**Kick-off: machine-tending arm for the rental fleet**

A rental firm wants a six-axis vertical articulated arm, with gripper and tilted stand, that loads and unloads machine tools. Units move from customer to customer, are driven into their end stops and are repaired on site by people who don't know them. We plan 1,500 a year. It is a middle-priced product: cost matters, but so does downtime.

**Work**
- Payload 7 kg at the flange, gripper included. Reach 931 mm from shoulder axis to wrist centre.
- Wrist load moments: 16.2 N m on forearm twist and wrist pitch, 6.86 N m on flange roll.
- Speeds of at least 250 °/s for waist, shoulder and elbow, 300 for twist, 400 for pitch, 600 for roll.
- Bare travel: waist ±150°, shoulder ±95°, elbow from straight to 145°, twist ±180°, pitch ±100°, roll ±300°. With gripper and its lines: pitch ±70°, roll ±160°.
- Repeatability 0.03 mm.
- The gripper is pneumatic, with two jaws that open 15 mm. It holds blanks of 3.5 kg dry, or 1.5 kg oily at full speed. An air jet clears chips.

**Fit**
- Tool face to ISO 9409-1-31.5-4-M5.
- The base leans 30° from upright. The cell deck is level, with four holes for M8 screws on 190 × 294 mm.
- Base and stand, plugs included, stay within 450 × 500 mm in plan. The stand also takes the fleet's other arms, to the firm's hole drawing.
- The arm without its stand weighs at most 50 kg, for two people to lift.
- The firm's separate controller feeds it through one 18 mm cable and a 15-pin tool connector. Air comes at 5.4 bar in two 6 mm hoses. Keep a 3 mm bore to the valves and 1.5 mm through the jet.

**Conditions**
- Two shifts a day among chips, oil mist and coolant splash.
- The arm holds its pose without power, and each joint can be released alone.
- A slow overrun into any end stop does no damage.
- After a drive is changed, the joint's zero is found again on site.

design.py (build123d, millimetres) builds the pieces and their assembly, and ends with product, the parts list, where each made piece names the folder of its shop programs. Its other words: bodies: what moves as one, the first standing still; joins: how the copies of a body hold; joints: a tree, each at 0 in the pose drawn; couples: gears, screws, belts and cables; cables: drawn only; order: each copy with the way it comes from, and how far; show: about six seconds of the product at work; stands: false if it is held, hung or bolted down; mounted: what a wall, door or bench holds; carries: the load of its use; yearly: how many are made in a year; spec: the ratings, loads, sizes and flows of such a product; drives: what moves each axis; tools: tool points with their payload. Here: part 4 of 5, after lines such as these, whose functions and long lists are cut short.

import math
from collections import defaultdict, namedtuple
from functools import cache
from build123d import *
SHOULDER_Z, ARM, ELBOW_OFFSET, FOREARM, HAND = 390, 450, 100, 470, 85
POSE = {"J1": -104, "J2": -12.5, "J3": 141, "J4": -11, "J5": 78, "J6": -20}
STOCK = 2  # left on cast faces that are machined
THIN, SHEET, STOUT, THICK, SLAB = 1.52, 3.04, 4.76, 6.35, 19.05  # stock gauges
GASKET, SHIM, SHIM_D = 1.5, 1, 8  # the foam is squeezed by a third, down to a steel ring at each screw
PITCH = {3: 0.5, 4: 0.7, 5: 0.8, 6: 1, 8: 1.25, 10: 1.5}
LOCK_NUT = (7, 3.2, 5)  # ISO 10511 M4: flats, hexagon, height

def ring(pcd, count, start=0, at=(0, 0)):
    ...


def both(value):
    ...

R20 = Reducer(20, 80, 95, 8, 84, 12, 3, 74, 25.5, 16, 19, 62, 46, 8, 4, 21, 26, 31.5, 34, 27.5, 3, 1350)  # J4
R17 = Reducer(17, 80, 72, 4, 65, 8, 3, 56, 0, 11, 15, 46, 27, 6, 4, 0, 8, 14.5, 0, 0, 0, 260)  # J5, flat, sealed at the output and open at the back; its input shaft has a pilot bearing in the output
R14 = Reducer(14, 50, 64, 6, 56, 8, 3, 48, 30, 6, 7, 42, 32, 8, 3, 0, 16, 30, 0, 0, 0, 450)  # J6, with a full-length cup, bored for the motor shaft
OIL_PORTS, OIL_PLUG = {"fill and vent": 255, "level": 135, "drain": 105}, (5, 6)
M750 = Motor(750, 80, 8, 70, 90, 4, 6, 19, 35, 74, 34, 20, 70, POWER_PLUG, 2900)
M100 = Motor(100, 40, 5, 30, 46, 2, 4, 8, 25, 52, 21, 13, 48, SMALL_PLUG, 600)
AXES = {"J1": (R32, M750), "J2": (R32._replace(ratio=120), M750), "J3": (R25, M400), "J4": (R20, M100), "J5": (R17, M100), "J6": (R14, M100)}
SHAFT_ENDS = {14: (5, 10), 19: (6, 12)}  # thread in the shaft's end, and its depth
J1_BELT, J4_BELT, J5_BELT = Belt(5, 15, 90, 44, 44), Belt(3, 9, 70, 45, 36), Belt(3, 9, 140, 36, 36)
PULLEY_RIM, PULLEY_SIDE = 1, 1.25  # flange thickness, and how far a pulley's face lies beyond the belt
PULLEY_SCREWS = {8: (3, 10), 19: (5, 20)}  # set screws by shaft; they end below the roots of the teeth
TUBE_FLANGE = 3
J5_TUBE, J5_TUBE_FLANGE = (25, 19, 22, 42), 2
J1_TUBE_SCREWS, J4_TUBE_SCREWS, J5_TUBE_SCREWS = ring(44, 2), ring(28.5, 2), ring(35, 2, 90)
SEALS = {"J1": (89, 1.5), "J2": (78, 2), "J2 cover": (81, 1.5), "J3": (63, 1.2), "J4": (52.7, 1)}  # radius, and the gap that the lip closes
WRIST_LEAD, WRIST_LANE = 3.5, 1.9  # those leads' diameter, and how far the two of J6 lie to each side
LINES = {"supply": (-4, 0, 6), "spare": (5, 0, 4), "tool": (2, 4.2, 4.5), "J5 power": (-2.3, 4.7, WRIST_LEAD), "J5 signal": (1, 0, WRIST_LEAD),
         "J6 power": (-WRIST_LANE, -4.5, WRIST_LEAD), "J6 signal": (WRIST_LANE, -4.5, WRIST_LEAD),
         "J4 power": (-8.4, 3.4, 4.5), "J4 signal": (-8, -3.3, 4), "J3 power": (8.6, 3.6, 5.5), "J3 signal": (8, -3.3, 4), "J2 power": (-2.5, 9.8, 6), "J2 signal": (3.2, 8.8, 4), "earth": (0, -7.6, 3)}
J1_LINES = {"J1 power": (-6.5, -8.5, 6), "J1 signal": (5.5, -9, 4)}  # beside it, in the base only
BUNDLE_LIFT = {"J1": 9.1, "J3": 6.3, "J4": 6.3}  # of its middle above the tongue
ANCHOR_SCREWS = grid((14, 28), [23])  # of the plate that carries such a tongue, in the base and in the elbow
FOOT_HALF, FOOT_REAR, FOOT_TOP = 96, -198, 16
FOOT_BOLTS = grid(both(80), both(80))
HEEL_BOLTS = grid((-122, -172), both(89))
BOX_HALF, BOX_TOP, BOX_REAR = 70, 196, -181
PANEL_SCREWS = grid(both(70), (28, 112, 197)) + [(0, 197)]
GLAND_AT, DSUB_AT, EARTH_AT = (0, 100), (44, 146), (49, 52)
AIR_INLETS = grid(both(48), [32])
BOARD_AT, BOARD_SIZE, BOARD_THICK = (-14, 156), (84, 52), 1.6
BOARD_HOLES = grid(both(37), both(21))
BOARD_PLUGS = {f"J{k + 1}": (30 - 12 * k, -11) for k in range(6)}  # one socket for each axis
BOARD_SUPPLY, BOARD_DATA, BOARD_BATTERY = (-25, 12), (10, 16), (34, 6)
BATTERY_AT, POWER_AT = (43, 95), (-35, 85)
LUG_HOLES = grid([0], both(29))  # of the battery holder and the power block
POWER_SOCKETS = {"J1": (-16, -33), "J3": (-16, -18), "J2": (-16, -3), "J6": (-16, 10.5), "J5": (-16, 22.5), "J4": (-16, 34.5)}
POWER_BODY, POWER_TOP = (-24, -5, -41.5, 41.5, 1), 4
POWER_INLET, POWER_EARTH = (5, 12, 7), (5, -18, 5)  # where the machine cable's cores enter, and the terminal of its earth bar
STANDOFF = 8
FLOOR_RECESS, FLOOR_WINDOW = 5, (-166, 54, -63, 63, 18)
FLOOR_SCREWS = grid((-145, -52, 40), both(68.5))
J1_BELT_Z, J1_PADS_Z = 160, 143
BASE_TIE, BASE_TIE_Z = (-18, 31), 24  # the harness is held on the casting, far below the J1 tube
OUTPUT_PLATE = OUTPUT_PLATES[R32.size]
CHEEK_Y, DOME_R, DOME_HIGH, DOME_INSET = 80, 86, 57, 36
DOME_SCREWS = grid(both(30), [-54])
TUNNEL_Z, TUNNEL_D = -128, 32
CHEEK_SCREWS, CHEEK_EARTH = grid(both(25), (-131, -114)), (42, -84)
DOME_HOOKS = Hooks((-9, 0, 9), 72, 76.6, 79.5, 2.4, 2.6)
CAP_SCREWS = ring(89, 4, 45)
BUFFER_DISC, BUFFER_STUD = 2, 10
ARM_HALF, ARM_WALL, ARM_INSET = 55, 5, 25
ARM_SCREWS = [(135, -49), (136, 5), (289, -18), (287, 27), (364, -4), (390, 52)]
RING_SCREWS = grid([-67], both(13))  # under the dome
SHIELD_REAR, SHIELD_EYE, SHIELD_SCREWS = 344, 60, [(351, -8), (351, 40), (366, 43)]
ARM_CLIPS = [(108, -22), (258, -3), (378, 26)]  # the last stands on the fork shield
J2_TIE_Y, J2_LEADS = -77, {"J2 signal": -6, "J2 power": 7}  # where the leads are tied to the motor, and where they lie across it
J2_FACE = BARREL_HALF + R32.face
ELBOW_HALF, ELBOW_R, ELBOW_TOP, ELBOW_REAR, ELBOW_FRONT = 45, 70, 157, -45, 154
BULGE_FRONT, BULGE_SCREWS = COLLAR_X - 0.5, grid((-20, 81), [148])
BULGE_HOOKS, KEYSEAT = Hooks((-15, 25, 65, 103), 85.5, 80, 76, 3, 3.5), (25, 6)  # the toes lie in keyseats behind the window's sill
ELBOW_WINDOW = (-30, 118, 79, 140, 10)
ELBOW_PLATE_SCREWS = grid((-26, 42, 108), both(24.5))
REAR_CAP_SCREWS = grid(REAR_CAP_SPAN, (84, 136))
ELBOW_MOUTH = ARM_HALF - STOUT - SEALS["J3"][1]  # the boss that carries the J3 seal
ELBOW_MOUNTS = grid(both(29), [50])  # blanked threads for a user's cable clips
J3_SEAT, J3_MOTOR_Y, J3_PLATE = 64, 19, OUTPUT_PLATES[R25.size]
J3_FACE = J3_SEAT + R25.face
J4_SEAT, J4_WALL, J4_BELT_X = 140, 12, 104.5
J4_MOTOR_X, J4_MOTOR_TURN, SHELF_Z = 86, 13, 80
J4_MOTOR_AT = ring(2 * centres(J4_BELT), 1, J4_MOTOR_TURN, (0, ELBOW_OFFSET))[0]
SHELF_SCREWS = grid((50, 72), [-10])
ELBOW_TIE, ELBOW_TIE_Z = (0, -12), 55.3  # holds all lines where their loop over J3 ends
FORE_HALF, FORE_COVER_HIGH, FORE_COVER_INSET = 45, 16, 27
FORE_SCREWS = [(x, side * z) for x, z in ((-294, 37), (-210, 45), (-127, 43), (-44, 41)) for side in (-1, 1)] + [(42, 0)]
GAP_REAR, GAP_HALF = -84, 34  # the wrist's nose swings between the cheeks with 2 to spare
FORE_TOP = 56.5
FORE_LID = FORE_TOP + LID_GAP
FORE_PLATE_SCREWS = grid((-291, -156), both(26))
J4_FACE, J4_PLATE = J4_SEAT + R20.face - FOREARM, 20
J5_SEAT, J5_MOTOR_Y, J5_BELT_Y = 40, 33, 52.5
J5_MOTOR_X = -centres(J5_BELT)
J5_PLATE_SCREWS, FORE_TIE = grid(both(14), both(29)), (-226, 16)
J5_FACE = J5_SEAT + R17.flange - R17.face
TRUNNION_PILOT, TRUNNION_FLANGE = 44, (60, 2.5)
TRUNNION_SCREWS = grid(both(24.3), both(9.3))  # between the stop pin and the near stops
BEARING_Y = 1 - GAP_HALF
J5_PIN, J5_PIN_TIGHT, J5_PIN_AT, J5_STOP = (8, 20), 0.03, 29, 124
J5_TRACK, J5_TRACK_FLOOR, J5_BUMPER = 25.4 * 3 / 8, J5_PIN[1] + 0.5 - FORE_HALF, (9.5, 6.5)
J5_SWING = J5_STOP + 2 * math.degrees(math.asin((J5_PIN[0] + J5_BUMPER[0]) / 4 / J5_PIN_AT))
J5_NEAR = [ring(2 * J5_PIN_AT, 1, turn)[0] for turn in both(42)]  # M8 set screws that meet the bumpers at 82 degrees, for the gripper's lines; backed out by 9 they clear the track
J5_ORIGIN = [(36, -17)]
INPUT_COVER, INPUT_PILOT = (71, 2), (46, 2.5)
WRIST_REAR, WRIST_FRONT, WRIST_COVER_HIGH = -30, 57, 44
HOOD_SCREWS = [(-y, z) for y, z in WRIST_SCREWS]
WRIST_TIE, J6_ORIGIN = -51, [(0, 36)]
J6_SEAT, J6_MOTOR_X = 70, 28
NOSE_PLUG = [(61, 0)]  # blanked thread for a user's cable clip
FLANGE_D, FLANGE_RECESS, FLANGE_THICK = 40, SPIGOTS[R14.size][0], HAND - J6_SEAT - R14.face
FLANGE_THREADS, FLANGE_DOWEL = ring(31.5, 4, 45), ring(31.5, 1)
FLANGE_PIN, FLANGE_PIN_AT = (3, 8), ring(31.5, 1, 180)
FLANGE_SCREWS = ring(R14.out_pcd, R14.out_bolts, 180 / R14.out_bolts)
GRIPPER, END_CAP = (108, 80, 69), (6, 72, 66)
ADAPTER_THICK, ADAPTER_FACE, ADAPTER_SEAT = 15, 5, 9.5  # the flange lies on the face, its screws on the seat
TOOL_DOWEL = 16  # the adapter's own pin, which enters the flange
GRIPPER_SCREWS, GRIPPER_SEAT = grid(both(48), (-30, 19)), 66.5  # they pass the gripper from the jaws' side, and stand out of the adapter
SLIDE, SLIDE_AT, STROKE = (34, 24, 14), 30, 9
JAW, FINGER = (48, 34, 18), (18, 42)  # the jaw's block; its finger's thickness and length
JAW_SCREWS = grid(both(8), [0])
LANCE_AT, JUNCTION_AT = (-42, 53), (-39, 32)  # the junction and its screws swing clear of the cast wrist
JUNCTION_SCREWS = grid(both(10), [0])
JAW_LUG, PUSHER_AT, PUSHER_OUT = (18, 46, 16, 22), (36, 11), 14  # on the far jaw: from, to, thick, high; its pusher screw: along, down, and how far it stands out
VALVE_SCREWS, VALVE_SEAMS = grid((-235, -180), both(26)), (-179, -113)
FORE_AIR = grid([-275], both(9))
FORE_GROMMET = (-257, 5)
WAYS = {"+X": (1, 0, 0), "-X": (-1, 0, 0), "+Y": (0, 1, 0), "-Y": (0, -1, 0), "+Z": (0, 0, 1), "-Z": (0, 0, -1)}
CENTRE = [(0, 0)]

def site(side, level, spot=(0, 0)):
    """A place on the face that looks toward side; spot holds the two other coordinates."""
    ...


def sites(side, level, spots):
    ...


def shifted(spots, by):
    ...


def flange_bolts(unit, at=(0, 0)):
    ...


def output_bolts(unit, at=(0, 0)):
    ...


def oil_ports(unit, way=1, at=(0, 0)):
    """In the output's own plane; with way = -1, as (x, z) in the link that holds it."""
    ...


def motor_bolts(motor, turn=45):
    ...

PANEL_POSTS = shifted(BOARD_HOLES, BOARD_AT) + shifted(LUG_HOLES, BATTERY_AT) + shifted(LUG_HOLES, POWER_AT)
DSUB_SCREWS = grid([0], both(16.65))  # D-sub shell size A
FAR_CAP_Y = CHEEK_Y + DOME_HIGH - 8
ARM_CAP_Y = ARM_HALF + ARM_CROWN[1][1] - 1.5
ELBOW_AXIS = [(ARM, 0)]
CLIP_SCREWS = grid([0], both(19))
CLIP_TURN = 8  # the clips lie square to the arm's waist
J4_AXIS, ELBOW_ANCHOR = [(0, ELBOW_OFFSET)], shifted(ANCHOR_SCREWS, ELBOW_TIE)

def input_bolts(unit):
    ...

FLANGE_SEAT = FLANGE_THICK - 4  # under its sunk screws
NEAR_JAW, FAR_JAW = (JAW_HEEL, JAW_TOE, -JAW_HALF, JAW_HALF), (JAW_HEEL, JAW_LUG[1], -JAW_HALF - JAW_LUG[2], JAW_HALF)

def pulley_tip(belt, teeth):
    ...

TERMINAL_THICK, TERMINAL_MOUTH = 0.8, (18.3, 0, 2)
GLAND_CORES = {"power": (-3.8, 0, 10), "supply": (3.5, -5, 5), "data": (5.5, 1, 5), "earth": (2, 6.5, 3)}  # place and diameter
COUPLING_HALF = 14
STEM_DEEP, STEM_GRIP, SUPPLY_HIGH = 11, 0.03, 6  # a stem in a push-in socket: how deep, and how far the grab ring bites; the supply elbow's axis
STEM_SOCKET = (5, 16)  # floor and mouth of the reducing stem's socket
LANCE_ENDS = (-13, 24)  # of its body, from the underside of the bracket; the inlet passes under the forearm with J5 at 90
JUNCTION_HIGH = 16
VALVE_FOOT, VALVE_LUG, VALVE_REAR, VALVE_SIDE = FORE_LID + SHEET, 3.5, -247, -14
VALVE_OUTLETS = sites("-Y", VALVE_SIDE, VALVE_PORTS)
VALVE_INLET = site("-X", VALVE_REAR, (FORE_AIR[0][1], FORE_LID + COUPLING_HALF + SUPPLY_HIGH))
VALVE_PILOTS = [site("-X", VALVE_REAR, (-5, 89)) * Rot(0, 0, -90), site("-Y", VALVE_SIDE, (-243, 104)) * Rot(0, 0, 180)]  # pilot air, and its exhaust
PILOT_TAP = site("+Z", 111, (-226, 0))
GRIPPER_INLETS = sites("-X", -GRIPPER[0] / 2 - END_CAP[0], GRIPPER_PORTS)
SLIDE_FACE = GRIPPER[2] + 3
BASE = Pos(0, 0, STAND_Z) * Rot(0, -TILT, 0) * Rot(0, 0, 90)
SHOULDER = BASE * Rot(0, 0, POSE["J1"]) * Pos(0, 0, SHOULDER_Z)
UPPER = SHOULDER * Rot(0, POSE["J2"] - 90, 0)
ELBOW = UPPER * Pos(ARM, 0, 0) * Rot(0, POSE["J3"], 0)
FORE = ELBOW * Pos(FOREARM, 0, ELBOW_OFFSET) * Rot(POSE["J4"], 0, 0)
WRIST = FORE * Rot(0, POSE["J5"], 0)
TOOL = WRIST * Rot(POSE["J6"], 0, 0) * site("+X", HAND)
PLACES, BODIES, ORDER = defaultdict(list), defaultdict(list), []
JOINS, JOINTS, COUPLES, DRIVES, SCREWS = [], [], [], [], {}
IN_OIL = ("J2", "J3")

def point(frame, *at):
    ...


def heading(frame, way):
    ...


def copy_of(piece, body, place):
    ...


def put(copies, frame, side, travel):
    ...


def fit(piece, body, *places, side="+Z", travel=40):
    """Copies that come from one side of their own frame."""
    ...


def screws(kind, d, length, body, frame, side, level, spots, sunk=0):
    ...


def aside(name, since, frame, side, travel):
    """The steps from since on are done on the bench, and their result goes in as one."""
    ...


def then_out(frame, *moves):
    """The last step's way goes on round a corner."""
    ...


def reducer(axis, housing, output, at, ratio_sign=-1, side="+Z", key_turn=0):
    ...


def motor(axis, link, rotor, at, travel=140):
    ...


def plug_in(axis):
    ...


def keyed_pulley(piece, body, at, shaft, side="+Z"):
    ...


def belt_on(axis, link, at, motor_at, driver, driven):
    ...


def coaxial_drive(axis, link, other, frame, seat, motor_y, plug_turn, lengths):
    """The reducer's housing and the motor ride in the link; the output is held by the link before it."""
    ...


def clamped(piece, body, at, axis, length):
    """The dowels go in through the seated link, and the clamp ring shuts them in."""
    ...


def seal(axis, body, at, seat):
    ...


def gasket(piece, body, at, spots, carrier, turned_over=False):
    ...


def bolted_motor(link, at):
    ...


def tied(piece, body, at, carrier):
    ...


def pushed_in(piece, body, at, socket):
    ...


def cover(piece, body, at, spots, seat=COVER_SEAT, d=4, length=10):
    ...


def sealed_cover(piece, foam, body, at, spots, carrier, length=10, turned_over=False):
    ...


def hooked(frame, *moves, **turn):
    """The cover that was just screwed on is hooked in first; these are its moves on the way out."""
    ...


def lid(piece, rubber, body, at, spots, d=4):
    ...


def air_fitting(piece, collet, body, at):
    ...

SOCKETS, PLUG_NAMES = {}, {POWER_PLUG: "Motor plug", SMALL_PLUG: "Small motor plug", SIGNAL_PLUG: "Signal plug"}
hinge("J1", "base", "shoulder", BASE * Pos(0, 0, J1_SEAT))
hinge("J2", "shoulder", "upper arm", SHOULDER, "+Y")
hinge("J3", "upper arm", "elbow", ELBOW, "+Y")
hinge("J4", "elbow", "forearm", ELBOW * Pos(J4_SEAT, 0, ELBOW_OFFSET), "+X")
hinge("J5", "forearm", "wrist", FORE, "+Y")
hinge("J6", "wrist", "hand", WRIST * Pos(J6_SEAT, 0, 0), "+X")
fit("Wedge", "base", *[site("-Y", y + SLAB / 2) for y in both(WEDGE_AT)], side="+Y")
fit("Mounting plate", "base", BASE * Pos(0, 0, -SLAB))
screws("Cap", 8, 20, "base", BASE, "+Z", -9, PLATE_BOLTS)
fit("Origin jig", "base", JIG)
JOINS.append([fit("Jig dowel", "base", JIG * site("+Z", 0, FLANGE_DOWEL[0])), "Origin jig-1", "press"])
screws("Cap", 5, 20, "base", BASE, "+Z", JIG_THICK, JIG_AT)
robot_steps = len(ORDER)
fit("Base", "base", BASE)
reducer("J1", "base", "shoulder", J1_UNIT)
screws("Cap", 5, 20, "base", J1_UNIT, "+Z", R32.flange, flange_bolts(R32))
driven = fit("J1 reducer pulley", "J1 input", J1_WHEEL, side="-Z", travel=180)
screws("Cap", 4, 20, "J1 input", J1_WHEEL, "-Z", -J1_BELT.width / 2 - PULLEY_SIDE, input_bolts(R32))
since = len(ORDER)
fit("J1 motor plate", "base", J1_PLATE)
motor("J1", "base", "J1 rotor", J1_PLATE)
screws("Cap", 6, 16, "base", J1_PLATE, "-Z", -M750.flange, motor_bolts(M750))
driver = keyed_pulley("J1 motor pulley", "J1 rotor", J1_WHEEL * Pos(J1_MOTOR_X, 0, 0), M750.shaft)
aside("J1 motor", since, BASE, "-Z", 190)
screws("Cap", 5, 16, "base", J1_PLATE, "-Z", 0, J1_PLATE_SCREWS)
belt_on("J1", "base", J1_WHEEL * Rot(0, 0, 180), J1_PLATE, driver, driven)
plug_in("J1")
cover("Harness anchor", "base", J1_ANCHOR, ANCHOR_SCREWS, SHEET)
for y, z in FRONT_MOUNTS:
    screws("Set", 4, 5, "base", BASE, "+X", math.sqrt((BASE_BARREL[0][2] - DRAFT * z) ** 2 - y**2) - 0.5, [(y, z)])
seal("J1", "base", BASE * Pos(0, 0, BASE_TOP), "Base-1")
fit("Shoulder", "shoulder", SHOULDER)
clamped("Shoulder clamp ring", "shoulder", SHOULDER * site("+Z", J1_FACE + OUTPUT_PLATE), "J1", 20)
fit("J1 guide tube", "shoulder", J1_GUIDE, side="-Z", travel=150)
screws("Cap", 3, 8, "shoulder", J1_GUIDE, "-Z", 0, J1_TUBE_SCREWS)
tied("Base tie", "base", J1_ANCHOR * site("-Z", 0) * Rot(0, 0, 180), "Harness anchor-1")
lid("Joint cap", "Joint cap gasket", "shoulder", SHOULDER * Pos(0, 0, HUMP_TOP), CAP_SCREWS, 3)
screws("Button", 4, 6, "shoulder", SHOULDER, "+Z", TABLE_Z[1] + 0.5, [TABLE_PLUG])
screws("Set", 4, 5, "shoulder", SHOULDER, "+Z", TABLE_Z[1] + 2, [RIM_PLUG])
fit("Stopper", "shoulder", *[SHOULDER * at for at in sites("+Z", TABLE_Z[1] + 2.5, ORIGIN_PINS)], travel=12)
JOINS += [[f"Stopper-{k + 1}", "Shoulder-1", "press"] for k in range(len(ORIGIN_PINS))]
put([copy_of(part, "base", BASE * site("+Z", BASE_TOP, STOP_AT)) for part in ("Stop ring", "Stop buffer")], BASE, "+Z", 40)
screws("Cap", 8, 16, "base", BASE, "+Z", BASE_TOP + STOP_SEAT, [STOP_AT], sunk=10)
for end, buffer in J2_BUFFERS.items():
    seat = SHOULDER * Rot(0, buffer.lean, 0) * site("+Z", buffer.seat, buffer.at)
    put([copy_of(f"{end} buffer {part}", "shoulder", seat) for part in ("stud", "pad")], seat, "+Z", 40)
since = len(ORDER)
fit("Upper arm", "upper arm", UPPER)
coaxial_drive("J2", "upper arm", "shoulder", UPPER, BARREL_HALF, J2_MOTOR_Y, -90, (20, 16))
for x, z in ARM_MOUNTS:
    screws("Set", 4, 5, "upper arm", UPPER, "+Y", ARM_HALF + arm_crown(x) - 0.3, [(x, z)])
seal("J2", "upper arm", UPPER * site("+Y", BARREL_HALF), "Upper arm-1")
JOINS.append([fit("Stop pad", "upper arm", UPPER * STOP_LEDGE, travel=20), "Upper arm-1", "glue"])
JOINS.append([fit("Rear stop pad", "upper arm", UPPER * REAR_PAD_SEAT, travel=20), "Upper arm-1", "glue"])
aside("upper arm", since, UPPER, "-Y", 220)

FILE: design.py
clamped("Shoulder clamp ring", "shoulder", SHOULDER * site("+Y", J2_FACE + OUTPUT_PLATE), "J2", 20)
lid("Joint cap", "Joint cap gasket", "shoulder", SHOULDER * site("+Y", FAR_CAP_Y), CAP_SCREWS, 3)

# elbow block with the J3 and J4 drives
elbow_steps = len(ORDER)
fit("Elbow block", "elbow", ELBOW)
coaxial_drive("J3", "elbow", "upper arm", ELBOW, J3_SEAT, J3_MOTOR_Y, 180, (16, 16))
J3_ANCHOR = ELBOW * site("+Z", ELBOW_TIE_Z, ELBOW_TIE)
fit("Harness anchor", "elbow", J3_ANCHOR)
then_out(ELBOW, (0, -80, 0))
screws("Button", 4, 10, "elbow", J3_ANCHOR, "+Z", SHEET, ANCHOR_SCREWS)
J4_UNIT, J4_WHEEL = ELBOW * site("+X", J4_SEAT, J4_AXIS[0]), ELBOW * site("+X", J4_BELT_X, J4_AXIS[0])
reducer("J4", "elbow", "forearm", J4_UNIT)
screws("Cap", 3, 16, "elbow", J4_UNIT, "+Z", R20.flange, flange_bolts(R20))
driven = fit("J4 reducer pulley", "J4 input", J4_WHEEL, side="-Z", travel=20)
then_out(ELBOW, (0, 0, 10), (0, 80, 0))
screws("Cap", 3, 14, "J4 input", J4_WHEEL, "-Z", -J4_BELT.width / 2 - PULLEY_SIDE, input_bolts(R20))
since, J4_MOTOR = len(ORDER), ELBOW * site("+X", J4_MOTOR_X, J4_MOTOR_AT) * Rot(0, 0, 180)
fit("J4 motor bracket", "elbow", ELBOW)
motor("J4", "elbow", "J4 rotor", J4_MOTOR)
bolted_motor("elbow", J4_MOTOR)
driver = keyed_pulley("Small pulley", "J4 rotor", J4_MOTOR * Pos(0, 0, J4_BELT_X - J4_MOTOR_X), M100.shaft)
aside("J4 motor", since, ELBOW, "+Y", 90)
screws("Cap", 4, 12, "elbow", ELBOW, "+Z", SHELF_Z + SHEET, SHELF_SCREWS)
belt_on("J4", "elbow", J4_WHEEL * Rot(0, 0, J4_MOTOR_TURN), J4_MOTOR, driver, driven)
plug_in("J4")
screws("Button", 4, 6, "elbow", ELBOW, "-X", -ELBOW_R + 4, ELBOW_MOUNTS)
aside("elbow", elbow_steps, ELBOW, "-Y", 200)
clamped("Elbow clamp ring", "upper arm", UPPER * site("+Y", J3_FACE + J3_PLATE, ELBOW_AXIS[0]), "J3", 16)
lid("Joint cap", "Joint cap gasket", "upper arm", UPPER * site("+Y", ARM_CAP_Y, ELBOW_AXIS[0]), CAP_SCREWS, 3)

# forearm
seal("J4", "elbow", ELBOW * site("+X", ELBOW_FRONT, J4_AXIS[0]), "Elbow block-1")
fit("Forearm", "forearm", FORE, side="+X")
screws("Cap", 4, 25, "forearm", FORE, "+X", J4_FACE + J4_PLATE, output_bolts(R20))
J4_GUIDE = FORE * site("-X", J4_FACE + J4_PLATE + TUBE_FLANGE)
fit("J4 guide tube", "forearm", J4_GUIDE, side="-Z", travel=90)
screws("Cap", 3, 8, "forearm", J4_GUIDE, "-Z", 0, J4_TUBE_SCREWS)
JOINS.append([fit("Window plug", "forearm", FORE * site("+X", GAP_REAR - 0.6)), "Forearm-1", "press"])

# wrist between the J5 reducer and the trunnion
since = len(ORDER)
fit("Wrist housing", "wrist", WRIST)
for end in both(J5_SWING):
    JOINS.append([fit("J5 bumper", "wrist", WRIST * site("-Y", J5_TRACK_FLOOR, ring(2 * J5_PIN_AT, 1, end)[0]), travel=12), "Wrist housing-1", "glue"])
aside("wrist", since, WRIST, "+Z", 110)
screws("Button", 3, 6, "wrist", WRIST, "-Z", -R14.od / 2, NOSE_PLUG)
J5_UNIT = FORE * site("-Y", J5_SEAT + R17.flange)
reducer("J5", "forearm", "wrist", J5_UNIT, ratio_sign=1, side="-Z")
generator = ORDER[-1]["put"].pop()  # it comes loose with this open unit, and takes its bearing on the bench, with the anvil under its own shaft
since, J5_INPUT = len(ORDER), J5_UNIT * Pos(0, 0, -INPUT_COVER[1])
fit("J5 bearing housing", "forearm", J5_INPUT)
put([copy_of("Input outer ring", "forearm", J5_INPUT), copy_of("Input inner ring", "J5 input", J5_INPUT)], J5_INPUT, "+Z", 20)
put([generator], J5_INPUT, "+Z", 30)
JOINS += [["Input outer ring-1", "J5 bearing housing-1", "press"], ["Input inner ring-1", "J5 wave generator-1", "press"]]
aside("J5 bearing", since, FORE, "+Y", 40)
screws("Button", 3, 12, "forearm", J5_INPUT, "-Z", 0, flange_bolts(R17))
fit("Input key", "J5 input", J5_UNIT, side="+X", travel=10)
screws("Cap", 4, 8, "wrist", WRIST, "-Y", J5_FACE - 4, output_bolts(R17))
JOINS.append([fit("J5 stop pin", "forearm", FORE * site("+Y", -FORE_HALF, (J5_PIN_AT, 0)), side="-Z"), "Forearm-1", "press"])  # the trunnion's flange keeps it in
JOINS.append([fit("Stopper", "forearm", FORE * site("-Y", -FORE_HALF, J5_ORIGIN[0]), travel=12), "Forearm-1", "press"])
since, J5_BEARING, TRUNNION = len(ORDER), FORE * site("+Y", BEARING_Y), FORE * site("+Y", -FORE_HALF - TRUNNION_FLANGE[1])
fit("Trunnion", "forearm", TRUNNION)
put([copy_of("Bearing outer ring", "wrist", J5_BEARING), copy_of("Bearing inner ring", "forearm", J5_BEARING)], FORE, "+Y", 20)
JOINS.append(["Bearing inner ring-1", "Trunnion-1", "press"])
aside("trunnion", since, FORE, "-Y", 40)
screws("Cap", 3, 8, "forearm", FORE, "-Y", -FORE_HALF - TRUNNION_FLANGE[1], TRUNNION_SCREWS)
J5_GUIDE = TRUNNION * Pos(0, 0, -J5_TUBE_FLANGE)
fit("J5 guide tube", "forearm", J5_GUIDE, side="-Z")
screws("Button", 3, 6, "forearm", J5_GUIDE, "-Z", 0, J5_TUBE_SCREWS)
screws("Set", 8, 20, "forearm", FORE, "-Y", -FORE_HALF, J5_NEAR)
J5_WHEEL, J5_MOTOR = FORE * site("+Y", J5_BELT_Y), FORE * site("+Y", J5_MOTOR_Y, (J5_MOTOR_X, 0))
driven = keyed_pulley("Small pulley", "J5 input", J5_WHEEL, R17.shaft)
since = len(ORDER)
fit("J5 motor plate", "forearm", J5_MOTOR)
motor("J5", "forearm", "J5 rotor", J5_MOTOR * Rot(0, 0, 180))
bolted_motor("forearm", J5_MOTOR)
driver = keyed_pulley("Small pulley", "J5 rotor", J5_WHEEL * Pos(J5_MOTOR_X, 0, 0) * Rot(0, 0, 180), M100.shaft)
aside("J5 motor", since, FORE, "+Y", 120)
screws("Cap", 4, 12, "forearm", J5_MOTOR, "+Z", SHEET, J5_PLATE_SCREWS)
belt_on("J5", "forearm", J5_WHEEL * Rot(0, 0, 180), J5_MOTOR, driver, driven)
plug_in("J5")

# J6 drive and flange
J6_UNIT, J6_MOTOR, FLANGE = WRIST * site("+X", J6_SEAT) * Rot(0, 0, 180), WRIST * site("+X", J6_MOTOR_X) * Rot(0, 0, -90), TOOL * Pos(0, 0, -FLANGE_THICK)
reducer("J6", "wrist", "hand", J6_UNIT, key_turn=90)
screws("Cap", 3, 10, "wrist", J6_UNIT, "+Z", R14.flange - 3, flange_bolts(R14), sunk=10)
motor("J6", "wrist", "J6 input", J6_MOTOR, 110)
screws("Cap", 4, 10, "wrist", J6_MOTOR, "-Z", -M100.flange, motor_bolts(M100))
plug_in("J6")
fit("Tool flange", "hand", FLANGE)
JOINS.append([fit("Flange pin", "hand", FLANGE * site("+Z", -FLANGE_PIN[1] / 2, FLANGE_PIN_AT[0])), "J6 reducer output-1", "press"])
screws("Cap", R14.out_bolt, 8, "hand", FLANGE, "+Z", FLANGE_SEAT, FLANGE_SCREWS, sunk=10)

# the harness's upper end goes through cable cheek and arm cover, which hang aside on it, and is fastened from J2 out to the wrist;
# its contacts are latched into the plugs once it is through the guide tubes
seal("J3", "elbow", ELBOW * site("-Y", -ELBOW_MOUTH), "Elbow block-1")
cover("Fork shield", "upper arm", UPPER * site("-Y", STOUT - ARM_HALF), SHIELD_SCREWS, STOUT, length=12)  # bedded in liquid gasket and pushed against its step, which the cover's gasket crosses
tied("Motor tie", "upper arm", UPPER * Plane((0, J2_TIE_Y, 0), x_dir=(0, 1, 0), z_dir=(0, 0, -1)).location, "J2 motor brake-1")
for spot in ARM_CLIPS:
    cover("Harness saddle", "upper arm", UPPER * site("-Y", -ARM_HALF, spot) * Rot(0, 0, CLIP_TURN), CLIP_SCREWS, 1, 3, 6)
tied("Elbow tie", "elbow", J3_ANCHOR * site("-Z", 0) * Rot(0, 0, 180), "Harness anchor-2")
tied("Forearm tie", "forearm", FORE * site("-Y", J5_MOTOR_Y, FORE_TIE) * Rot(0, 0, 180), "J5 motor plate-1")
tied("Wrist tie", "wrist", WRIST * Pos(WRIST_TIE, 0, 0) * Rot(-90, 0, 0), "J6 motor encoder-1")

# the split bush is laid round the lines before the cheek goes over it; the panel is plugged up a hand's length from the base
sealed_cover("Arm cover", "Arm gasket", "upper arm", UPPER * site("-Y", -ARM_HALF), ARM_SCREWS + RING_SCREWS, "Upper arm-1")
seal("J2 cover", "upper arm", UPPER * site("-Y", SEALS["J2 cover"][1] - CHEEK_Y), "Arm cover-1")
NEAR_CHEEK = SHOULDER * site("-Y", -CHEEK_Y)
JOINS.append([fit("Shoulder bush", "shoulder", NEAR_CHEEK * Pos(0, TUNNEL_Z)), "Cable cheek-1", "press"])
fit("Cable cheek", "shoulder", NEAR_CHEEK)
screws("Cap", 5, 12, "shoulder", NEAR_CHEEK, "+Z", STOUT, CHEEK_SCREWS)
EARTH_END = NEAR_CHEEK * site("+Z", STOUT + SHIM, CHEEK_EARTH) * Rot(0, 0, -105)
fit("Shim ring", "shoulder", NEAR_CHEEK * site("+Z", STOUT, CHEEK_EARTH))
cover("Ring terminal", "shoulder", EARTH_END, CENTRE, TERMINAL_THICK, length=6)
since, PANEL = len(ORDER), BASE * site("+X", BOX_REAR - SHIM - SHEET)
BOARD, GLAND, DSUB = PANEL * site("+Z", SHEET + STANDOFF, BOARD_AT), PANEL * site("-Z", 0, GLAND_AT), PANEL * site("-Z", 0, DSUB_AT)
fit("Connector panel", "base", PANEL)
fit("Standoff", "base", *[PANEL * at for at in sites("+Z", 0, PANEL_POSTS)], side="-Z")
JOINS += [[f"Standoff-{k + 1}", "Connector panel-1", "press"] for k in range(len(PANEL_POSTS))]  # clinched flush by a knurled head
put([copy_of("Cable gland", "base", GLAND), copy_of("Gland insert", "base", GLAND)], GLAND, "+Z", 40)
fit("Gland nut", "base", PANEL * site("+Z", SHEET, GLAND_AT))
fit("Air coupling", "base", *[PANEL * at for at in sites("-Z", 0, AIR_INLETS)])
fit("Bulkhead nut", "base", *[PANEL * at for at in sites("+Z", SHEET, AIR_INLETS)])
BASE_STEM = PANEL * site("+Z", COUPLING_HALF, AIR_INLETS[1])
pushed_in("Reducing stem", "base", BASE_STEM, "Air coupling-2")
fit("Tool socket", "base", DSUB)
fit("Tool plug", "base", DSUB * Pos(0, 0, 1))
screws("Cap", 3, 8, "base", DSUB, "+Z", 5, DSUB_SCREWS)
screws("Button", 4, 16, "base", PANEL, "-Z", 0, [EARTH_AT])  # the earth stud; the panel is left bare round it
EARTH = PANEL * site("+Z", SHEET + LOCK_NUT[1], EARTH_AT)
EARTH_IN, EARTH_OUT = EARTH * Rot(0, 0, 150), EARTH * Pos(0, 0, TERMINAL_THICK) * Rot(0, 0, 195)
fit("Earth nut", "base", PANEL * site("+Z", SHEET, EARTH_AT))
for at in (EARTH_IN, EARTH_OUT):
    fit("Ring terminal", "base", at)
fit("Lock nut", "base", EARTH * Pos(0, 0, 2 * TERMINAL_THICK))
cover("Connector board", "base", BOARD, BOARD_HOLES, BOARD_THICK, 3, 6)
HOLDER, POWER = [PANEL * site("+Z", SHEET + STANDOFF, spot) for spot in (BATTERY_AT, POWER_AT)]
cover("Power block", "base", POWER, LUG_HOLES, BOARD_THICK, 3, 6)
cover("Battery holder", "base", HOLDER, LUG_HOLES, BOARD_THICK, 3, 6)
JOINS.append([fit("Battery pack", "base", HOLDER * Pos(0, 0, BOARD_THICK)), "Battery holder-1", "snap"])
gasket("Panel gasket", "base", PANEL * Pos(0, 0, SHEET), PANEL_SCREWS, "Connector panel-1")
aside("connector panel", since, BASE, "-X", 150)
screws("Button", 4, 10, "base", PANEL, "-Z", 0, PANEL_SCREWS)

# covers: each closes on a gasket
lid("Bottom plate", "Bottom gasket", "base", BASE * site("-Z", FLOOR_RECESS), FLOOR_SCREWS)
sealed_cover("Shoulder cover", "Shoulder gasket", "shoulder", NEAR_CHEEK * Pos(0, 0, STOUT), DOME_SCREWS, "Cable cheek-1", length=8)
hooked(NEAR_CHEEK, (0, DOME_HOOKS.throat - DOME_HOOKS.tip, 0), (0, 0, 60), at=point(NEAR_CHEEK, 0, DOME_HOOKS.throat, STOUT - DOME_HOOKS.ledge), axis=heading(NEAR_CHEEK, WAYS["-X"]), angle=3)
for hand, side, way in (("right", "-Y", -1), ("left", "+Y", 1)):
    sealed_cover(f"Elbow cover {hand}", "Elbow gasket", "elbow", ELBOW * site(side, way * ELBOW_HALF), [(x, -way * z) for x, z in BULGE_SCREWS], "Elbow block-1", turned_over=way > 0)
    hooked(ELBOW, (0, 0, ELBOW_WINDOW[2] - BULGE_HOOKS.tip + 0.5), (0, 60 * way, 0), at=point(ELBOW, 0, way * (ELBOW_HALF - BULGE_HOOKS.ledge), BULGE_HOOKS.throat), axis=heading(ELBOW, (-way, 0, 0)), angle=4)
ELBOW_BACK = ELBOW * site("-X", ELBOW_REAR) * Rot(0, 0, 180)
gasket("Cap gasket", "elbow", ELBOW_BACK, REAR_CAP_SCREWS, "Elbow block-1")
cover("Elbow cap", "elbow", ELBOW_BACK * Pos(0, 0, SHIM), REAR_CAP_SCREWS)
lid("Elbow plate", "Elbow plate gasket", "elbow", ELBOW * Pos(0, 0, ELBOW_TOP), ELBOW_PLATE_SCREWS)
for face in (site("-Y", -FORE_HALF), site("+Y", FORE_HALF)):
    sealed_cover("Forearm cover", "Forearm gasket", "forearm", FORE * face, FORE_SCREWS, "Forearm-1")
sealed_cover("Wrist cover", "Wrist gasket", "wrist", WRIST * site("-X", WRIST_REAR) * Rot(0, 0, 180), HOOD_SCREWS, "Wrist housing-1")
fit("Forearm plate gasket", "forearm", FORE * Pos(0, 0, FORE_TOP))
since, UNIONS = len(ORDER), [FORE * at for at in sites("-Z", FORE_LID, FORE_AIR)]
fit("Forearm plate", "forearm", FORE * Pos(0, 0, FORE_LID))
fit("Air coupling", "forearm", *UNIONS)
fit("Bulkhead nut", "forearm", *[FORE * at for at in sites("+Z", VALVE_FOOT, FORE_AIR)])
FORE_STEM = UNIONS[1] * Pos(0, 0, COUPLING_HALF)
pushed_in("Reducing stem", "forearm", FORE_STEM, "Air coupling-4")
aside("forearm plate", since, FORE, "+Z", 60)
screws("Button", 4, 10, "forearm", FORE, "+Z", VALVE_FOOT, FORE_PLATE_SCREWS)
fit("Grommet", "forearm", FORE * site("+Z", FORE_LID, FORE_GROMMET), travel=10)

# the finished arm goes onto its plate
aside("robot", robot_steps, BASE, "+Z", 60)
for x, y in FOOT_BOLTS:
    screws("Cap", 8, 30, "base", BASE, "+Z", FOOT_TOP - STOCK, [(x, y)], sunk=6)
    then_out(BASE, (0, 2 * y, 0))
screws("Cap", 6, 25, "base", BASE, "+Z", FOOT_TOP - STOCK, HEEL_BOLTS)

# valves and gripper
SUPPLY, SPARE = [FORE * at for at in sites("+Z", FORE_LID + COUPLING_HALF, FORE_AIR)]
pushed_in("Supply elbow", "forearm", SUPPLY, "Air coupling-3")
pushed_in("Line plug", "forearm", SPARE, "Air coupling-4")
cover("Valve block", "forearm", FORE, VALVE_SCREWS, VALVE_FOOT + VALVE_LUG, 3, 8)
OUTLETS = [air_fitting("Air elbow", "Air collet", "forearm", FORE * at) for at in VALVE_OUTLETS]
pushed_in("Outlet plug", "forearm", OUTLETS[3] * Pos(0, 0, 3), "Air collet-4")  # the lance takes one side of its valve
PILOTS = [air_fitting("Pilot elbow", "Pilot collet", "forearm", FORE * at) for at in VALVE_PILOTS]
ADAPTER = TOOL * Pos(0, 0, -ADAPTER_FACE)
HAND_BODY = ADAPTER * Pos(0, 0, ADAPTER_THICK)
since = len(ORDER)
fit("Adapter plate", "hand", ADAPTER)
JOINS.append([fit("Tool dowel", "hand", ADAPTER * site("+Z", ADAPTER_THICK - TOOL_DOWEL, FLANGE_DOWEL[0])), "Adapter plate-1", "press"])
fit("Lance bracket", "hand", ADAPTER * Pos(0, 0, -STOUT), side="-Z")
fit("Sensor junction", "hand", ADAPTER * site("-Z", -STOUT, JUNCTION_AT))
screws("Cap", 3, 25, "hand", ADAPTER, "-Z", -STOUT - JUNCTION_HIGH, shifted(JUNCTION_SCREWS, JUNCTION_AT))
aside("adapter", since, TOOL, "+Z", 50)
screws("Cap", 5, 12, "hand", ADAPTER, "+Z", ADAPTER_SEAT, FLANGE_THREADS, sunk=10)
SLIDES = {"far jaw": HAND_BODY * Pos(SLIDE_AT, 0, 0), "near jaw": HAND_BODY * Rot(0, 0, 180) * Pos(SLIDE_AT, 0, 0)}
put([copy_of("Gripper body", "hand", HAND_BODY), *[copy_of("Gripper slide", jaw, at) for jaw, at in SLIDES.items()]], TOOL, "+Z", 40)
screws("Cap", 5, 85, "hand", HAND_BODY, "+Z", GRIPPER_SEAT, GRIPPER_SCREWS, sunk=10)
for k, (jaw, at) in enumerate(SLIDES.items(), 1):
    fit(jaw.capitalize(), jaw, at * Pos(0, 0, SLIDE_FACE))
    screws("Cap", 5, 16, jaw, at, "+Z", SLIDE_FACE + JAW[2] - 8, JAW_SCREWS, sunk=10)
    JOINTS.append({"name": jaw, "type": "slide", "on": "hand", "moves": jaw, "at": point(at, 0, 0, GRIPPER[2] - 5), "axis": heading(at, WAYS["-X"]), "range": [0, STROKE]})
    DRIVES.append({"joint": jaw, "by": ["Gripper body-1", f"Gripper slide-{k}"], "rated": 250, "peak": 300, "speed": 60})
PUSHER = SLIDES["far jaw"] * Pos(0, 0, SLIDE_FACE) * site("-Y", FAR_JAW[2], PUSHER_AT)
fit("Pusher nut", "far jaw", PUSHER)
screws("Cap", 6, 25, "far jaw", PUSHER, "+Z", PUSHER_OUT, CENTRE)
LANCE = ADAPTER * site("-Z", 0, LANCE_AT)

NOZZLE, LANCE_INLET = [LANCE * Pos(0, 0, end) for end in LANCE_ENDS]
put([copy_of("Lance body", "hand", LANCE), copy_of("Lance nozzle", "hand", NOZZLE), copy_of("Lance collet", "hand", LANCE_INLET)], LANCE, "-Z", 130)
fit("Bulkhead nut", "hand", LANCE * Pos(0, 0, STOUT), travel=32)
PORTS = [air_fitting("Port fitting", "Port collet", "hand", HAND_BODY * at) for at in GRIPPER_INLETS]


# ================================================================ cables and hoses
def via(body, frame, at, way):
    return [body, point(frame, *at), heading(frame, way)]


def leaves(body, mouth, depth=0):
    return via(body, mouth, (0, 0, depth), (0, 0, 1))


def enters(body, mouth, depth=0):
    return via(body, mouth, (0, 0, depth), (0, 0, -1))


# Over J3 the harness runs round the motor inside the arm cover, turns back in a bend through the elbow's mouth, and returns inside the elbow.
# The bend rolls on by half of the joint's angle, so the length between the saddle and the tie stays the same
LOOP_R, LOOP_OUT, LOOP_BACK, LOOP_STRAIGHT = ELBOW_TIE_Z - BUNDLE_LIFT["J3"], -72, ELBOW_TIE[1], -38  # radius; y of its two legs; where the bend lies when the arm is straight
LOOP_BEND = LOOP_STRAIGHT - POSE["J3"] / 2
LOOP_TIP = math.radians(LOOP_BEND + POSE["J3"]) - (LOOP_BACK - LOOP_OUT) / 2 / LOOP_R
FLOOR_RUN, FORE_TIE_Y = BASE_TIE_Z + BUNDLE_LIFT["J1"], J5_MOTOR_Y - BUNDLE_LIFT["J4"]


def round_j3(body, frame, x, y, angle, way):
    cos, sin = math.cos(math.radians(angle)), math.sin(math.radians(angle))
    return body, frame, (x + LOOP_R * cos, y, LOOP_R * sin), (-way * sin, 0, way * cos), (0, way, 0)


# The stretches of the harness: body, frame, place, heading, and the way in which its lanes lie side by side
# Ahead of the base's tie every line lies in a service loop, which lets the panel come 150 mm off with all plugs in.
BESIDE_J1 = [("base", BASE, (-50, -51.5, 100), (1, 0, 0.15), (0, 0, -1))]
SERVICE_LOOP = [
    ("base", BASE, (4, -52, 104), (1, 0, 0), (0, 0, -1)),
    ("base", BASE, (40, -52, 68), (0, 0, -1), (-1, 0, 0)),
    ("base", BASE, (4, -50, 32), (-1, 0, 0), (0, 0, 1)),
]
TO_J2 = [
    *SERVICE_LOOP,
    ("base", BASE, (-34, -36, 33), (-1, 1, 0), (-0.3, -0.3, 1)),
    ("base", BASE, (-49, -1, FLOOR_RUN), (0, 1, 0), (-1, 0, 0.4)),
    *[("base", BASE, (BASE_TIE[0] + x, BASE_TIE[1], FLOOR_RUN), (1, 0, 0), (0, 1, 0)) for x in (-2, 8)],
    ("base", BASE, (36, 47, FLOOR_RUN), (1, 0, 0), (0, 1, 0)),
    ("base", BASE, (72, 11, FLOOR_RUN), (0, -1, 0), (1, 0, 0)),
    ("base", BASE, (40, -21, FLOOR_RUN), (-1, 0, 0), (0, -1, 0)),
    ("base", BASE, (18, -20, FLOOR_RUN), (-1, 0.1, 0), (0, -1, 0)),
    ("base", BASE, (-16, -10, 70), (0, 0.25, 1), (0.5, -1, 0)),
    *[("base", BASE, (0, 0, J1_PADS_Z + z), (0, 0, 1), (1, -1, 0)) for z in (-12, 6)],
    ("shoulder", SHOULDER, (0, 0, -153), (0, 0, 1), (1, 0, 0)),
    *[("shoulder", SHOULDER, (0, y, TUNNEL_Z), (0, -1, 0), (1, 0, 0)) for y in (-28, -88)],
    ("shoulder", SHOULDER, (0, -117, -97), (0, -0.1, 1), (1, 0, 0)),
    ("shoulder", SHOULDER, (0, -119, -50), (0, 0, 1), (1, 0, 0)),
]
TO_J3 = [
    *TO_J2,
    ("upper arm", UPPER, (28, -119, -4), (1, 0, -0.1), (0, 0, -1)),
    ("upper arm", UPPER, (55, -90, -10), (0, 1, -0.15), (0, 0, -1)),
    ("upper arm", UPPER, (82, -63.2, -20), (1, 0, -0.2), (0, 0, -1)),
    *[("upper arm", UPPER, (x, -62.2, z), (1, 0, 0.14), (0, 0, -1)) for x, z in ARM_CLIPS],
    *[round_j3("upper arm", UPPER, ARM, LOOP_OUT, 90 + (LOOP_BEND - 90) * k / 3, -1) for k in range(4)],
    ("elbow", ELBOW, (LOOP_R * math.cos(LOOP_TIP), (LOOP_OUT + LOOP_BACK) / 2, LOOP_R * math.sin(LOOP_TIP)), (0, 1, 0), (math.sin(LOOP_TIP), 0, -math.cos(LOOP_TIP))),
    *[round_j3("elbow", ELBOW, 0, LOOP_BACK, angle, 1) for angle in (LOOP_BEND + POSE["J3"], 90)],
]
TO_J5 = [
    *TO_J3,
    ("elbow", ELBOW, (-5, LOOP_BACK, LOOP_R), (-1, 0, 0.05), (0, 1, 0)),
    ("elbow", ELBOW, ((LOOP_R - ELBOW_OFFSET) / 2, LOOP_BACK / 2, (LOOP_R + ELBOW_OFFSET) / 2), (0, 0.2, 1), (0, 1, 0)),
    *[("elbow", ELBOW, (x, 0, ELBOW_OFFSET), (1, 0, 0), (0, 1, 0)) for x in (-4, 92)],
    ("forearm", FORE, (-282, 0, 0), (1, 0, 0), (0, 1, 0)),
    *[("forearm", FORE, (J5_MOTOR_X + x, 2, -32), (1, 0, 0), (0, 1, 0)) for x in (-44, 12)],  # once round the J5 motor
    ("forearm", FORE, (J5_MOTOR_X + 44, 6, 0), (0, 0.1, 1), (0, 1, 0)),
    ("forearm", FORE, (J5_MOTOR_X + 12, 10, 32), (-1, 0, 0), (0, 1, 0)),
    ("forearm", FORE, (J5_MOTOR_X - 20, 12, 31), (-1, 0.15, -0.15), (0, 1, -0.6)),
    *[("forearm", FORE, (FORE_TIE[0] - x, FORE_TIE_Y, FORE_TIE[1]), (-1, 0, 0), (0, 0, -1)) for x in both(4)],
]


def lane(name, stations):
    u, v, _ = (LINES | J1_LINES)[name]
    for body, frame, at, way, side in stations:
        along = Vector(way).normalized()
        other = along.cross(Vector(side)).normalized()
        yield via(body, frame, Vector(at) + other.cross(along) * u + other * v, way)


def hose(d, finish, *way):
    return {"d": d, "finish": finish, "through": list(way)}


def motor_leads(axis, stations, power, signal):
    """One from the power block and one from the board; each follows its lane, then its own last points, to its own plug."""
    x, y = BOARD_PLUGS[axis]
    rank = list(BOARD_PLUGS).index(axis)
    starts = {"power": [leaves("base", POWER * Pos(*POWER_SOCKETS[axis]), POWER_TOP + AXES[axis][1].plug.grip)],
              "signal": [via("base", BOARD, (x, y, BOARD_THICK + 6), (-0.5, -1, 0.3)), via("base", BASE, (-152, -37 - 2 * rank, 101 + 5 * rank), (1, -0.9, -0.4))]}
    for kind, last in (("power", power), ("signal", signal)):
        body, plug, mouth = SOCKETS[axis][kind]
        name = f"{axis} {kind}"
        yield hose((LINES | J1_LINES)[name][2], "black rubber" if kind == "power" else "grey plastic", *starts[kind], *lane(name, stations), *last, enters(body, mouth, plug.grip))


def turned_forward(x, z):
    """From the tie in the forearm round to its near side."""
    return via("forearm", FORE, (x, 2, z), (0, -1, 0)), via("forearm", FORE, (FORE_TIE[0] - 4, -24, z), (1, -0.15, 0))


def to_wrist(z, bend):
    """Over the J5 motor and through the trunnion's tube to the tie in the wrist, then back round to the plug."""
    return [*turned_forward(-254, FORE_TIE[1] + z), via("forearm", FORE, (J5_MOTOR_X - 14, -28, z + 28), (1, -0.1, 0)), via("forearm", FORE, (J5_MOTOR_X + 24, -40, z + 27), (1, -0.5, -0.1)),
            via("forearm", FORE, (-96, -52, z + 17), (1, -0.1, -0.3)), via("forearm", FORE, (-16, -54, z), (1, 0, 0)),
            via("wrist", WRIST, (3, -36, z), (0, 1, 0)), via("wrist", WRIST, (-10.5, -22.7, z), (-1, 0, 0)), via("wrist", WRIST, (WRIST_TIE + 10, -21.9, z), (-1, 0.1, 0)),
            via("wrist", WRIST, (WRIST_TIE - 1, -19.8, z), (-1, 0.1, 0)), via("wrist", WRIST, *bend)]


def to_j2_tie(name):
    """Across the end of the J2 motor, where its length hardly changes, and round the encoder to the tie."""
    x, lift = J2_LEADS[name], (M750.frame + LINES[name][2]) / 2
    return [via("upper arm", UPPER, (x - 5, -113, 24), (0.4, 0, 1)), via("upper arm", UPPER, (x, -93, lift + 1), (0, 1, 0)), via("upper arm", UPPER, (x, J2_TIE_Y, lift), (0, 1, 0))]


def past_j1(x, z):
    """From the panel's far side across the front of the J1 motor to the service loop."""
    return via("base", BASE, (x - 32, 50, z), (1, 0, 0)), via("base", BASE, (x, 18, z), (0, -1, 0)), via("base", BASE, (x, -18, z), (0, -1, 0))


def core(name, finish, toward, *way):
    x, y, d = GLAND_CORES[name]
    return hose(d, finish, via("base", GLAND, (x, y, -8), (*toward, -1)), *way)


def crimped(body, terminal, way):
    return via(body, terminal, TERMINAL_MOUTH, (way, 0, 0))


def trailing(mouth, depth, x):
    """From the panel down to the floor, toward the controller."""
    return leaves("base", mouth, depth), leaves("base", mouth, depth + 28), ["base", [x, -345, 90], [0, -0.35, -1]], ["base", [x, -440, 10], [0, -1, 0]]


INLETS = [PANEL * at for at in sites("-Z", 0, AIR_INLETS)]
SLEEVE = [via("forearm", FORE, (-178, -36, 86), (1, 0, 0)), via("forearm", FORE, (-105, -36, 83), (1, 0, -0.08)), via("forearm", FORE, (-14, -44, 72), (1, 0, -0.05))]
# Behind the wrist the sleeve stands out in a loop, which winds round the nose as J6 turns
ROUND_WRIST = [via("forearm", FORE, (45, -28, 74), (1, 0.6, 0)), via("forearm", FORE, (90, 24, 50), (0.2, 1, -0.5)), via("forearm", FORE, (77, 138, -20), (-0.45, 0.35, -1)),
               via("hand", ADAPTER, (89, 15, -3), (-1, -0.8, -0.2)), via("hand", ADAPTER, (62, -10, -10), (-0.8, -1, -0.2))]
# The lance's hose and the junction's lead hang in a bight behind the sleeve, which pays out as J6 turns
BIGHT = [via("forearm", FORE, (46, -22, 66), (1, 0.7, -0.1)), via("forearm", FORE, (80, 24, 46), (0.1, 1, -0.6)), via("forearm", FORE, (68, 28, 14), (-0.4, -1, -0.7)), via("forearm", FORE, (62, -8, 18), (-0.1, -1, 0))]
# Rails, all from the controller, which has the mains breaker; its two-channel stop cuts the drives and the brake outputs:
#   motor power, 200 V three-phase from one amplifier an axis, through the machine cable to the power block, and by a four-core lead to each motor's power plug:
#     J1, J2 4.7 A (20 A peak, 0.75 mm2), J3 2.6 A (9.8 A, 0.5 mm2), J4 to J6 1.3 A (4.6 A, 0.3 mm2)
#   control, 24 V 4 A, of which brakes and encoders take 2.1 A; both reach each motor by its signal lead and plug:
#     brakes, one output and one 0.75 A fuse an axis, so that the pendant releases each alone; a 33 V suppressor across the coil lets it close fast
#     encoders, 5 V 0.5 A from the board's converter, and one data pair an axis; the 3.6 V battery backs them up, and a capacitor bridges its change
#   earth, to the panel's stud and on to the power block's earth bar; from there to the shoulder, and by each power lead's fourth core to the link that carries its motor
#   tool, 24 V 1 A from the D-sub socket to the valve block, and on to the gripper's two jaw sensors
#   air, 0.54 MPa, from the panel to the valve block; one valve opens and shuts the gripper, one blows the lance; the second line is spare, and plugged
# The ranges are those of the bare robot, but for J5, whose near stops are screwed in. With this hand and its outside lines, the cell sets the controller's user limits to J5 +-80 and J6 +-180 degrees.
CABLES = [
    hose(18, "black rubber", *trailing(GLAND, 1, -25)),
    hose(10, "grey plastic", *trailing(DSUB, 42, -55)),
    *[hose(6, "red plastic", *trailing(mouth, 2, x)) for mouth, x in zip(INLETS, (40, -70))],
    core("power", "black rubber", (-1, 0), via("base", POWER, POWER_INLET, (-1, 0, 0))),
    *[core(name, "black rubber", (0, -0.5), via("base", BOARD, (x / 2 + 6, -22, 10), (x / 60, 1, 0)), via("base", BOARD, (x, y, BOARD_THICK + 4), (0, 1, -0.3))) for name, (x, y) in (("supply", BOARD_SUPPLY), ("data", BOARD_DATA))],
    *[hose(1.5, finish, via("base", PANEL, (33 + pole, 116, 24), (0, 1, 0)), via("base", BOARD * Pos(pole, 0), (*BOARD_BATTERY, BOARD_THICK + 3), (-1, 0.3, 0))) for pole, finish in ((-1, "red plastic"), (1, "black plastic"))],
    core("earth", "green plastic", (0, 0.5), via("base", PANEL, (14, 76, 16), (1, -1, 0)), crimped("base", EARTH_IN, -1)),
    hose(3, "green plastic", crimped("base", EARTH_OUT, 1), via("base", POWER, POWER_EARTH, (-1, 0.3, 0))),
    hose(3, "green plastic", via("base", POWER, (0, POWER_EARTH[1], 2 * POWER_EARTH[2]), (-0.3, -0.3, 1)), via("base", BASE, (-138, -43, 59), (1, 0, 0)), via("base", BASE, (-104, -57, 60), (1, -0.3, 0.4)), *lane("earth", BESIDE_J1 + TO_J2[:-2]),
         via("shoulder", SHOULDER, (22, -102, -126), (1, 0, 1)), crimped("shoulder", EARTH_END, -1)),
    *motor_leads("J1", BESIDE_J1 + SERVICE_LOOP, [via("base", BASE, (-52, -46, 22), (-1, 1, -0.1)), via("base", BASE, (-67, -14, 22), (0, 1, 0.1))],
                 [via("base", BASE, (-52, -52, 34), (-1, 0.7, 0)), via("base", BASE, (-70, -24, 36), (-0.1, 1, 0.1))]),
    *motor_leads("J2", BESIDE_J1 + TO_J2, *map(to_j2_tie, ("J2 power", "J2 signal"))),
    *motor_leads("J3", BESIDE_J1 + TO_J3, [via("elbow", ELBOW, (-30, -24, 41), (-0.4, -1, -0.2)), via("elbow", ELBOW, (-38, -42, 25), (-0.15, 0, -1))],
                 [via("elbow", ELBOW, (-36, -18, 37), (-0.6, -1, -0.6)), via("elbow", ELBOW, (-45, -40, 8), (0.2, 0, -1))]),
    *motor_leads("J4", BESIDE_J1 + TO_J3, [via("elbow", ELBOW, (-29, -18, 76), (0, 0.3, 1))], [via("elbow", ELBOW, (-29, -23, 84), (0, 0.2, 1))]),
    *motor_leads("J5", BESIDE_J1 + TO_J5, *[[*turned_forward(x, level), via("forearm", FORE, (-197, -41, z), (1, 0, 0))] for x, level, z in ((-246, 14, 7), (-250, 8, -7))]),
    *motor_leads("J6", BESIDE_J1 + TO_J5, to_wrist(WRIST_LANE, ((-67, -8, -12), (0, 1, -1))), to_wrist(-WRIST_LANE, ((-63, -14, -13), (0, 0.6, -1)))),
    hose(LINES["tool"][2], "grey plastic", enters("base", DSUB, -6), via("base", BASE, (-152, 50, 124), (1, 0, -0.6)), *past_j1(-44, 122), *lane("tool", TO_J5),
         via("forearm", FORE, (*FORE_GROMMET, FORE_LID - 12), (0, 0, 1)), via("forearm", FORE, (*FORE_GROMMET, FORE_LID + 8), (0, 0, 1)), via("forearm", FORE, (VALVE_REAR, 15, 92), (1, 0, 0.4))),
    hose(LINES["supply"][2], "red plastic", enters("base", INLETS[0], -2), enters("base", INLETS[0], -COUPLING_HALF), *lane("supply", BESIDE_J1 + TO_J5),
         enters("forearm", UNIONS[0], COUPLING_HALF), enters("forearm", UNIONS[0], 2)),
    hose(LINES["spare"][2], "red plastic", *[leaves("base", BASE_STEM, z) for z in STEM_SOCKET], *past_j1(-38, 92), *lane("spare", TO_J5),
         via("forearm", FORE, (-259, 17, 9), (-1, -0.5, 0)), *[enters("forearm", FORE_STEM, z) for z in reversed(STEM_SOCKET)]),
    hose(6, "red plastic", via("forearm", SUPPLY, (3, 0, SUPPLY_HIGH), (1, 0, 0)), enters("forearm", FORE * VALVE_INLET, -7)),
    hose(4, "white plastic", leaves("forearm", PILOTS[0]), via("forearm", FORE, (-242, -3, 126), (1, 0.15, 0)), enters("forearm", FORE * PILOT_TAP)),
    hose(20, "black fabric", *SLEEVE, *ROUND_WRIST),  # braided sleeve over the lines that follow
    *[hose(4, "clear", leaves("forearm", OUTLETS[k]), *SLEEVE, via("forearm", FORE, (134 + 9 * k, -88, -28), (0.2, -0.2, -1)), enters("hand", port)) for k, port in enumerate(PORTS)],
    hose(4, "black plastic", leaves("forearm", OUTLETS[2]), *SLEEVE, *BIGHT, via("forearm", FORE, (66, -28, -4), (0.2, 0, -1)), enters("hand", LANCE_INLET)),
    hose(3, "grey plastic", via("forearm", FORE, (-218, 4, 111), (0.3, -0.3, 1)), via("forearm", FORE, (-202, -26, 112), (0.6, -0.5, -1)), *SLEEVE, *BIGHT, via("forearm", FORE, (58, -32, -4), (0, 0, -1)),
         via("hand", ADAPTER, (*JUNCTION_AT, -STOUT - JUNCTION_HIGH), (0, -0.5, 1))),
    hose(3, "grey plastic", via("hand", ADAPTER, (JUNCTION_AT[0] + 14, JUNCTION_AT[1] + 5, -13), (1, 0.8, 0)), via("hand", ADAPTER, (-8, 52, 8), (0, 0, 1)), via("hand", HAND_BODY, (-8, GRIPPER[1] / 2, 12), (0, -1, 0.4))),
    hose(3, "grey plastic", via("forearm", FORE, (-212, 4, 111), (0.3, -0.3, 1)), via("forearm", FORE, (-198, -28, 114), (0.6, -0.5, -1)), *SLEEVE, *ROUND_WRIST[:-1], via("hand", ADAPTER, (73, 5, 14), (0, 0.6, 1)),
         via("hand", HAND_BODY, (GRIPPER[0] / 2 + END_CAP[0], 26, 12), (-1, 0.7, 0.2))),
]


# ================================================================ parts list
PAINT, COVER = "#d3d8dd paint", "#d3d8dd plastic"
MADE = {
    ("aluminium A356", PAINT): ["Base", "Shoulder", "Upper arm", "Elbow block", "Forearm", "Wrist housing"],
    ("PC-ABS", COVER): ["Shoulder cover", "Arm cover", "Elbow cover right", "Elbow cover left", "Elbow cap", "Forearm cover", "Wrist cover"],
    ("mild steel S235", PAINT): ["Bottom plate", "Connector panel", "Joint cap", "Cable cheek", "Fork shield", "Elbow plate", "Forearm plate"],
    ("mild steel S235", "zinc steel"): ["J1 motor plate", "J4 motor bracket", "J5 motor plate", "Harness anchor", "Lance bracket"],
    ("steel C45", "zinc steel"): ["Shoulder clamp ring", "Elbow clamp ring"],
    ("mild steel S235", "nickel"): ["Mounting plate"],
    ("mild steel S235", "black paint"): ["Wedge"],
    ("steel C45", "blackened steel"): ["J2 hub", "J3 hub", "Trunnion", "J5 bearing housing"],
    ("steel C45", "nickel"): ["Tool flange"],
    ("acetal (POM)", "white plastic"): ["J1 guide tube", "J4 guide tube", "J5 guide tube"],
    ("aluminium 6061-T6", "aluminium"): ["Adapter plate", "Near jaw", "Far jaw", "Origin jig"],
    ("foam", "black rubber"): ["Panel gasket", "Cap gasket"],  # closed-cell, oil-resistant
    ("foam", "grey rubber"): ["Shoulder gasket", "Arm gasket", "Elbow gasket", "Forearm gasket", "Wrist gasket"],
    ("rubber NBR", "black rubber"): ["Bottom gasket", "Joint cap gasket", "Elbow plate gasket", "Forearm plate gasket"],
    ("FR4", "green plastic"): ["Connector board"],
}


def threads(d, depth, places, male=False, pitch=0):
    return [{"male": male, "d": d, "pitch": pitch or PITCH[d], "from": list(at.position), "to": point(at, 0, 0, -depth)} for at in places]


def bought(name, material, finish, grams, tapped_holes=()):
    return {"bought": name, "material": material, "finish": finish, "grams": round(grams, 1), **({"threads": tapped_holes} if tapped_holes else {})}


def input_threads(unit):
    return threads(unit.in_bolt, 1.6 * unit.in_bolt, sites("-Z", -unit.end, input_bolts(unit))) if unit.bore else ()


def drive_pieces(axis):
    unit, servo = AXES[axis]
    kind = "sealed hollow high-torque" if unit.bore else "sealed cup" if unit.depth else "output-sealed flat"
    gear = f"{axis} strain wave reducer, {kind} unit {unit.size}, {unit.ratio} to 1, {'oil-filled, three M5 ports, FKM seals, input carried by the motor shaft' if axis in IN_OIL else 'greased'}, with crossed roller bearing"
    share = 0.5 if unit is R17 else 0.62  # of the housing in the unit's mass
    name = f"{axis} AC servo motor 200 V {servo.watts} W with 24 V brake and absolute encoder"
    ports = threads(*OIL_PLUG, sites("+Z", unit.face, oil_ports(unit))) if axis in IN_OIL else []
    shaft_end = threads(*SHAFT_ENDS[servo.shaft], [site("+Z", servo.reach)]) if servo.shaft in SHAFT_ENDS else ()
    return {
        f"{axis} reducer housing": bought(gear, "alloy steel", "bright steel", share * unit.grams),
        f"{axis} reducer output": bought(gear, "bearing steel", "bright steel", (0.86 - share) * unit.grams, threads(unit.out_bolt, 1.5 * unit.out_bolt, sites("+Z", unit.face, output_bolts(unit))) + ports),
        f"{axis} wave generator": bought(gear, "alloy steel", "grey steel", 0.14 * unit.grams, input_threads(unit)),
        f"{axis} motor stator": bought(name, "steel", "black paint", 0.55 * servo.grams),
        f"{axis} motor rotor": bought(name, "steel", "bright steel", 0.2 * servo.grams, shaft_end),
        f"{axis} motor brake": bought(name, "steel", "grey steel", 0.21 * servo.grams),
        f"{axis} motor encoder": bought(name, "PBT-GF30", "black plastic", 0.04 * servo.grams),
    }


def pulley_piece(belt, teeth, grams, shaft=0):
    tip = pulley_tip(belt, teeth)
    name = f"timing pulley HTD {belt.pitch}M, {teeth} teeth, {belt.width} mm belt, " + (f"bore {shaft}, keyway" if shaft else "recessed, six holes")
    return bought(name, "aluminium", "aluminium", grams, threads(PULLEY_SCREWS[shaft][0], tip - shaft / 2, [site("-X", -tip)]) if shaft else ())


def buffer_pieces(end, buffer):
    name, area = f"urethane buffer {buffer.d} x {buffer.high}, 90 Shore A, with an M{buffer.stud} stud", math.pi * buffer.d**2 / 4
    return {f"{end} buffer stud": bought(name, "steel", "zinc steel", 0.022 * area, threads(buffer.stud, BUFFER_STUD, [Location()], male=True)),
            f"{end} buffer pad": bought(name, "TPU", "black rubber", 0.0012 * area * (buffer.high - BUFFER_DISC))}


SCREW_GRADES = {"ISO4762": "class 12.9, zinc flake,", "ISO7380": "class 10.9, zinc flake,", "ISO4026": "class 45H, zinc flake,"}
TAPPED = {"Far jaw": {"threads": threads(6, JAW_LUG[2] - 3, [site("-Y", FAR_JAW[2], PUSHER_AT)])}}
STEM = threads(5, 3.5, [Location()], male=True)
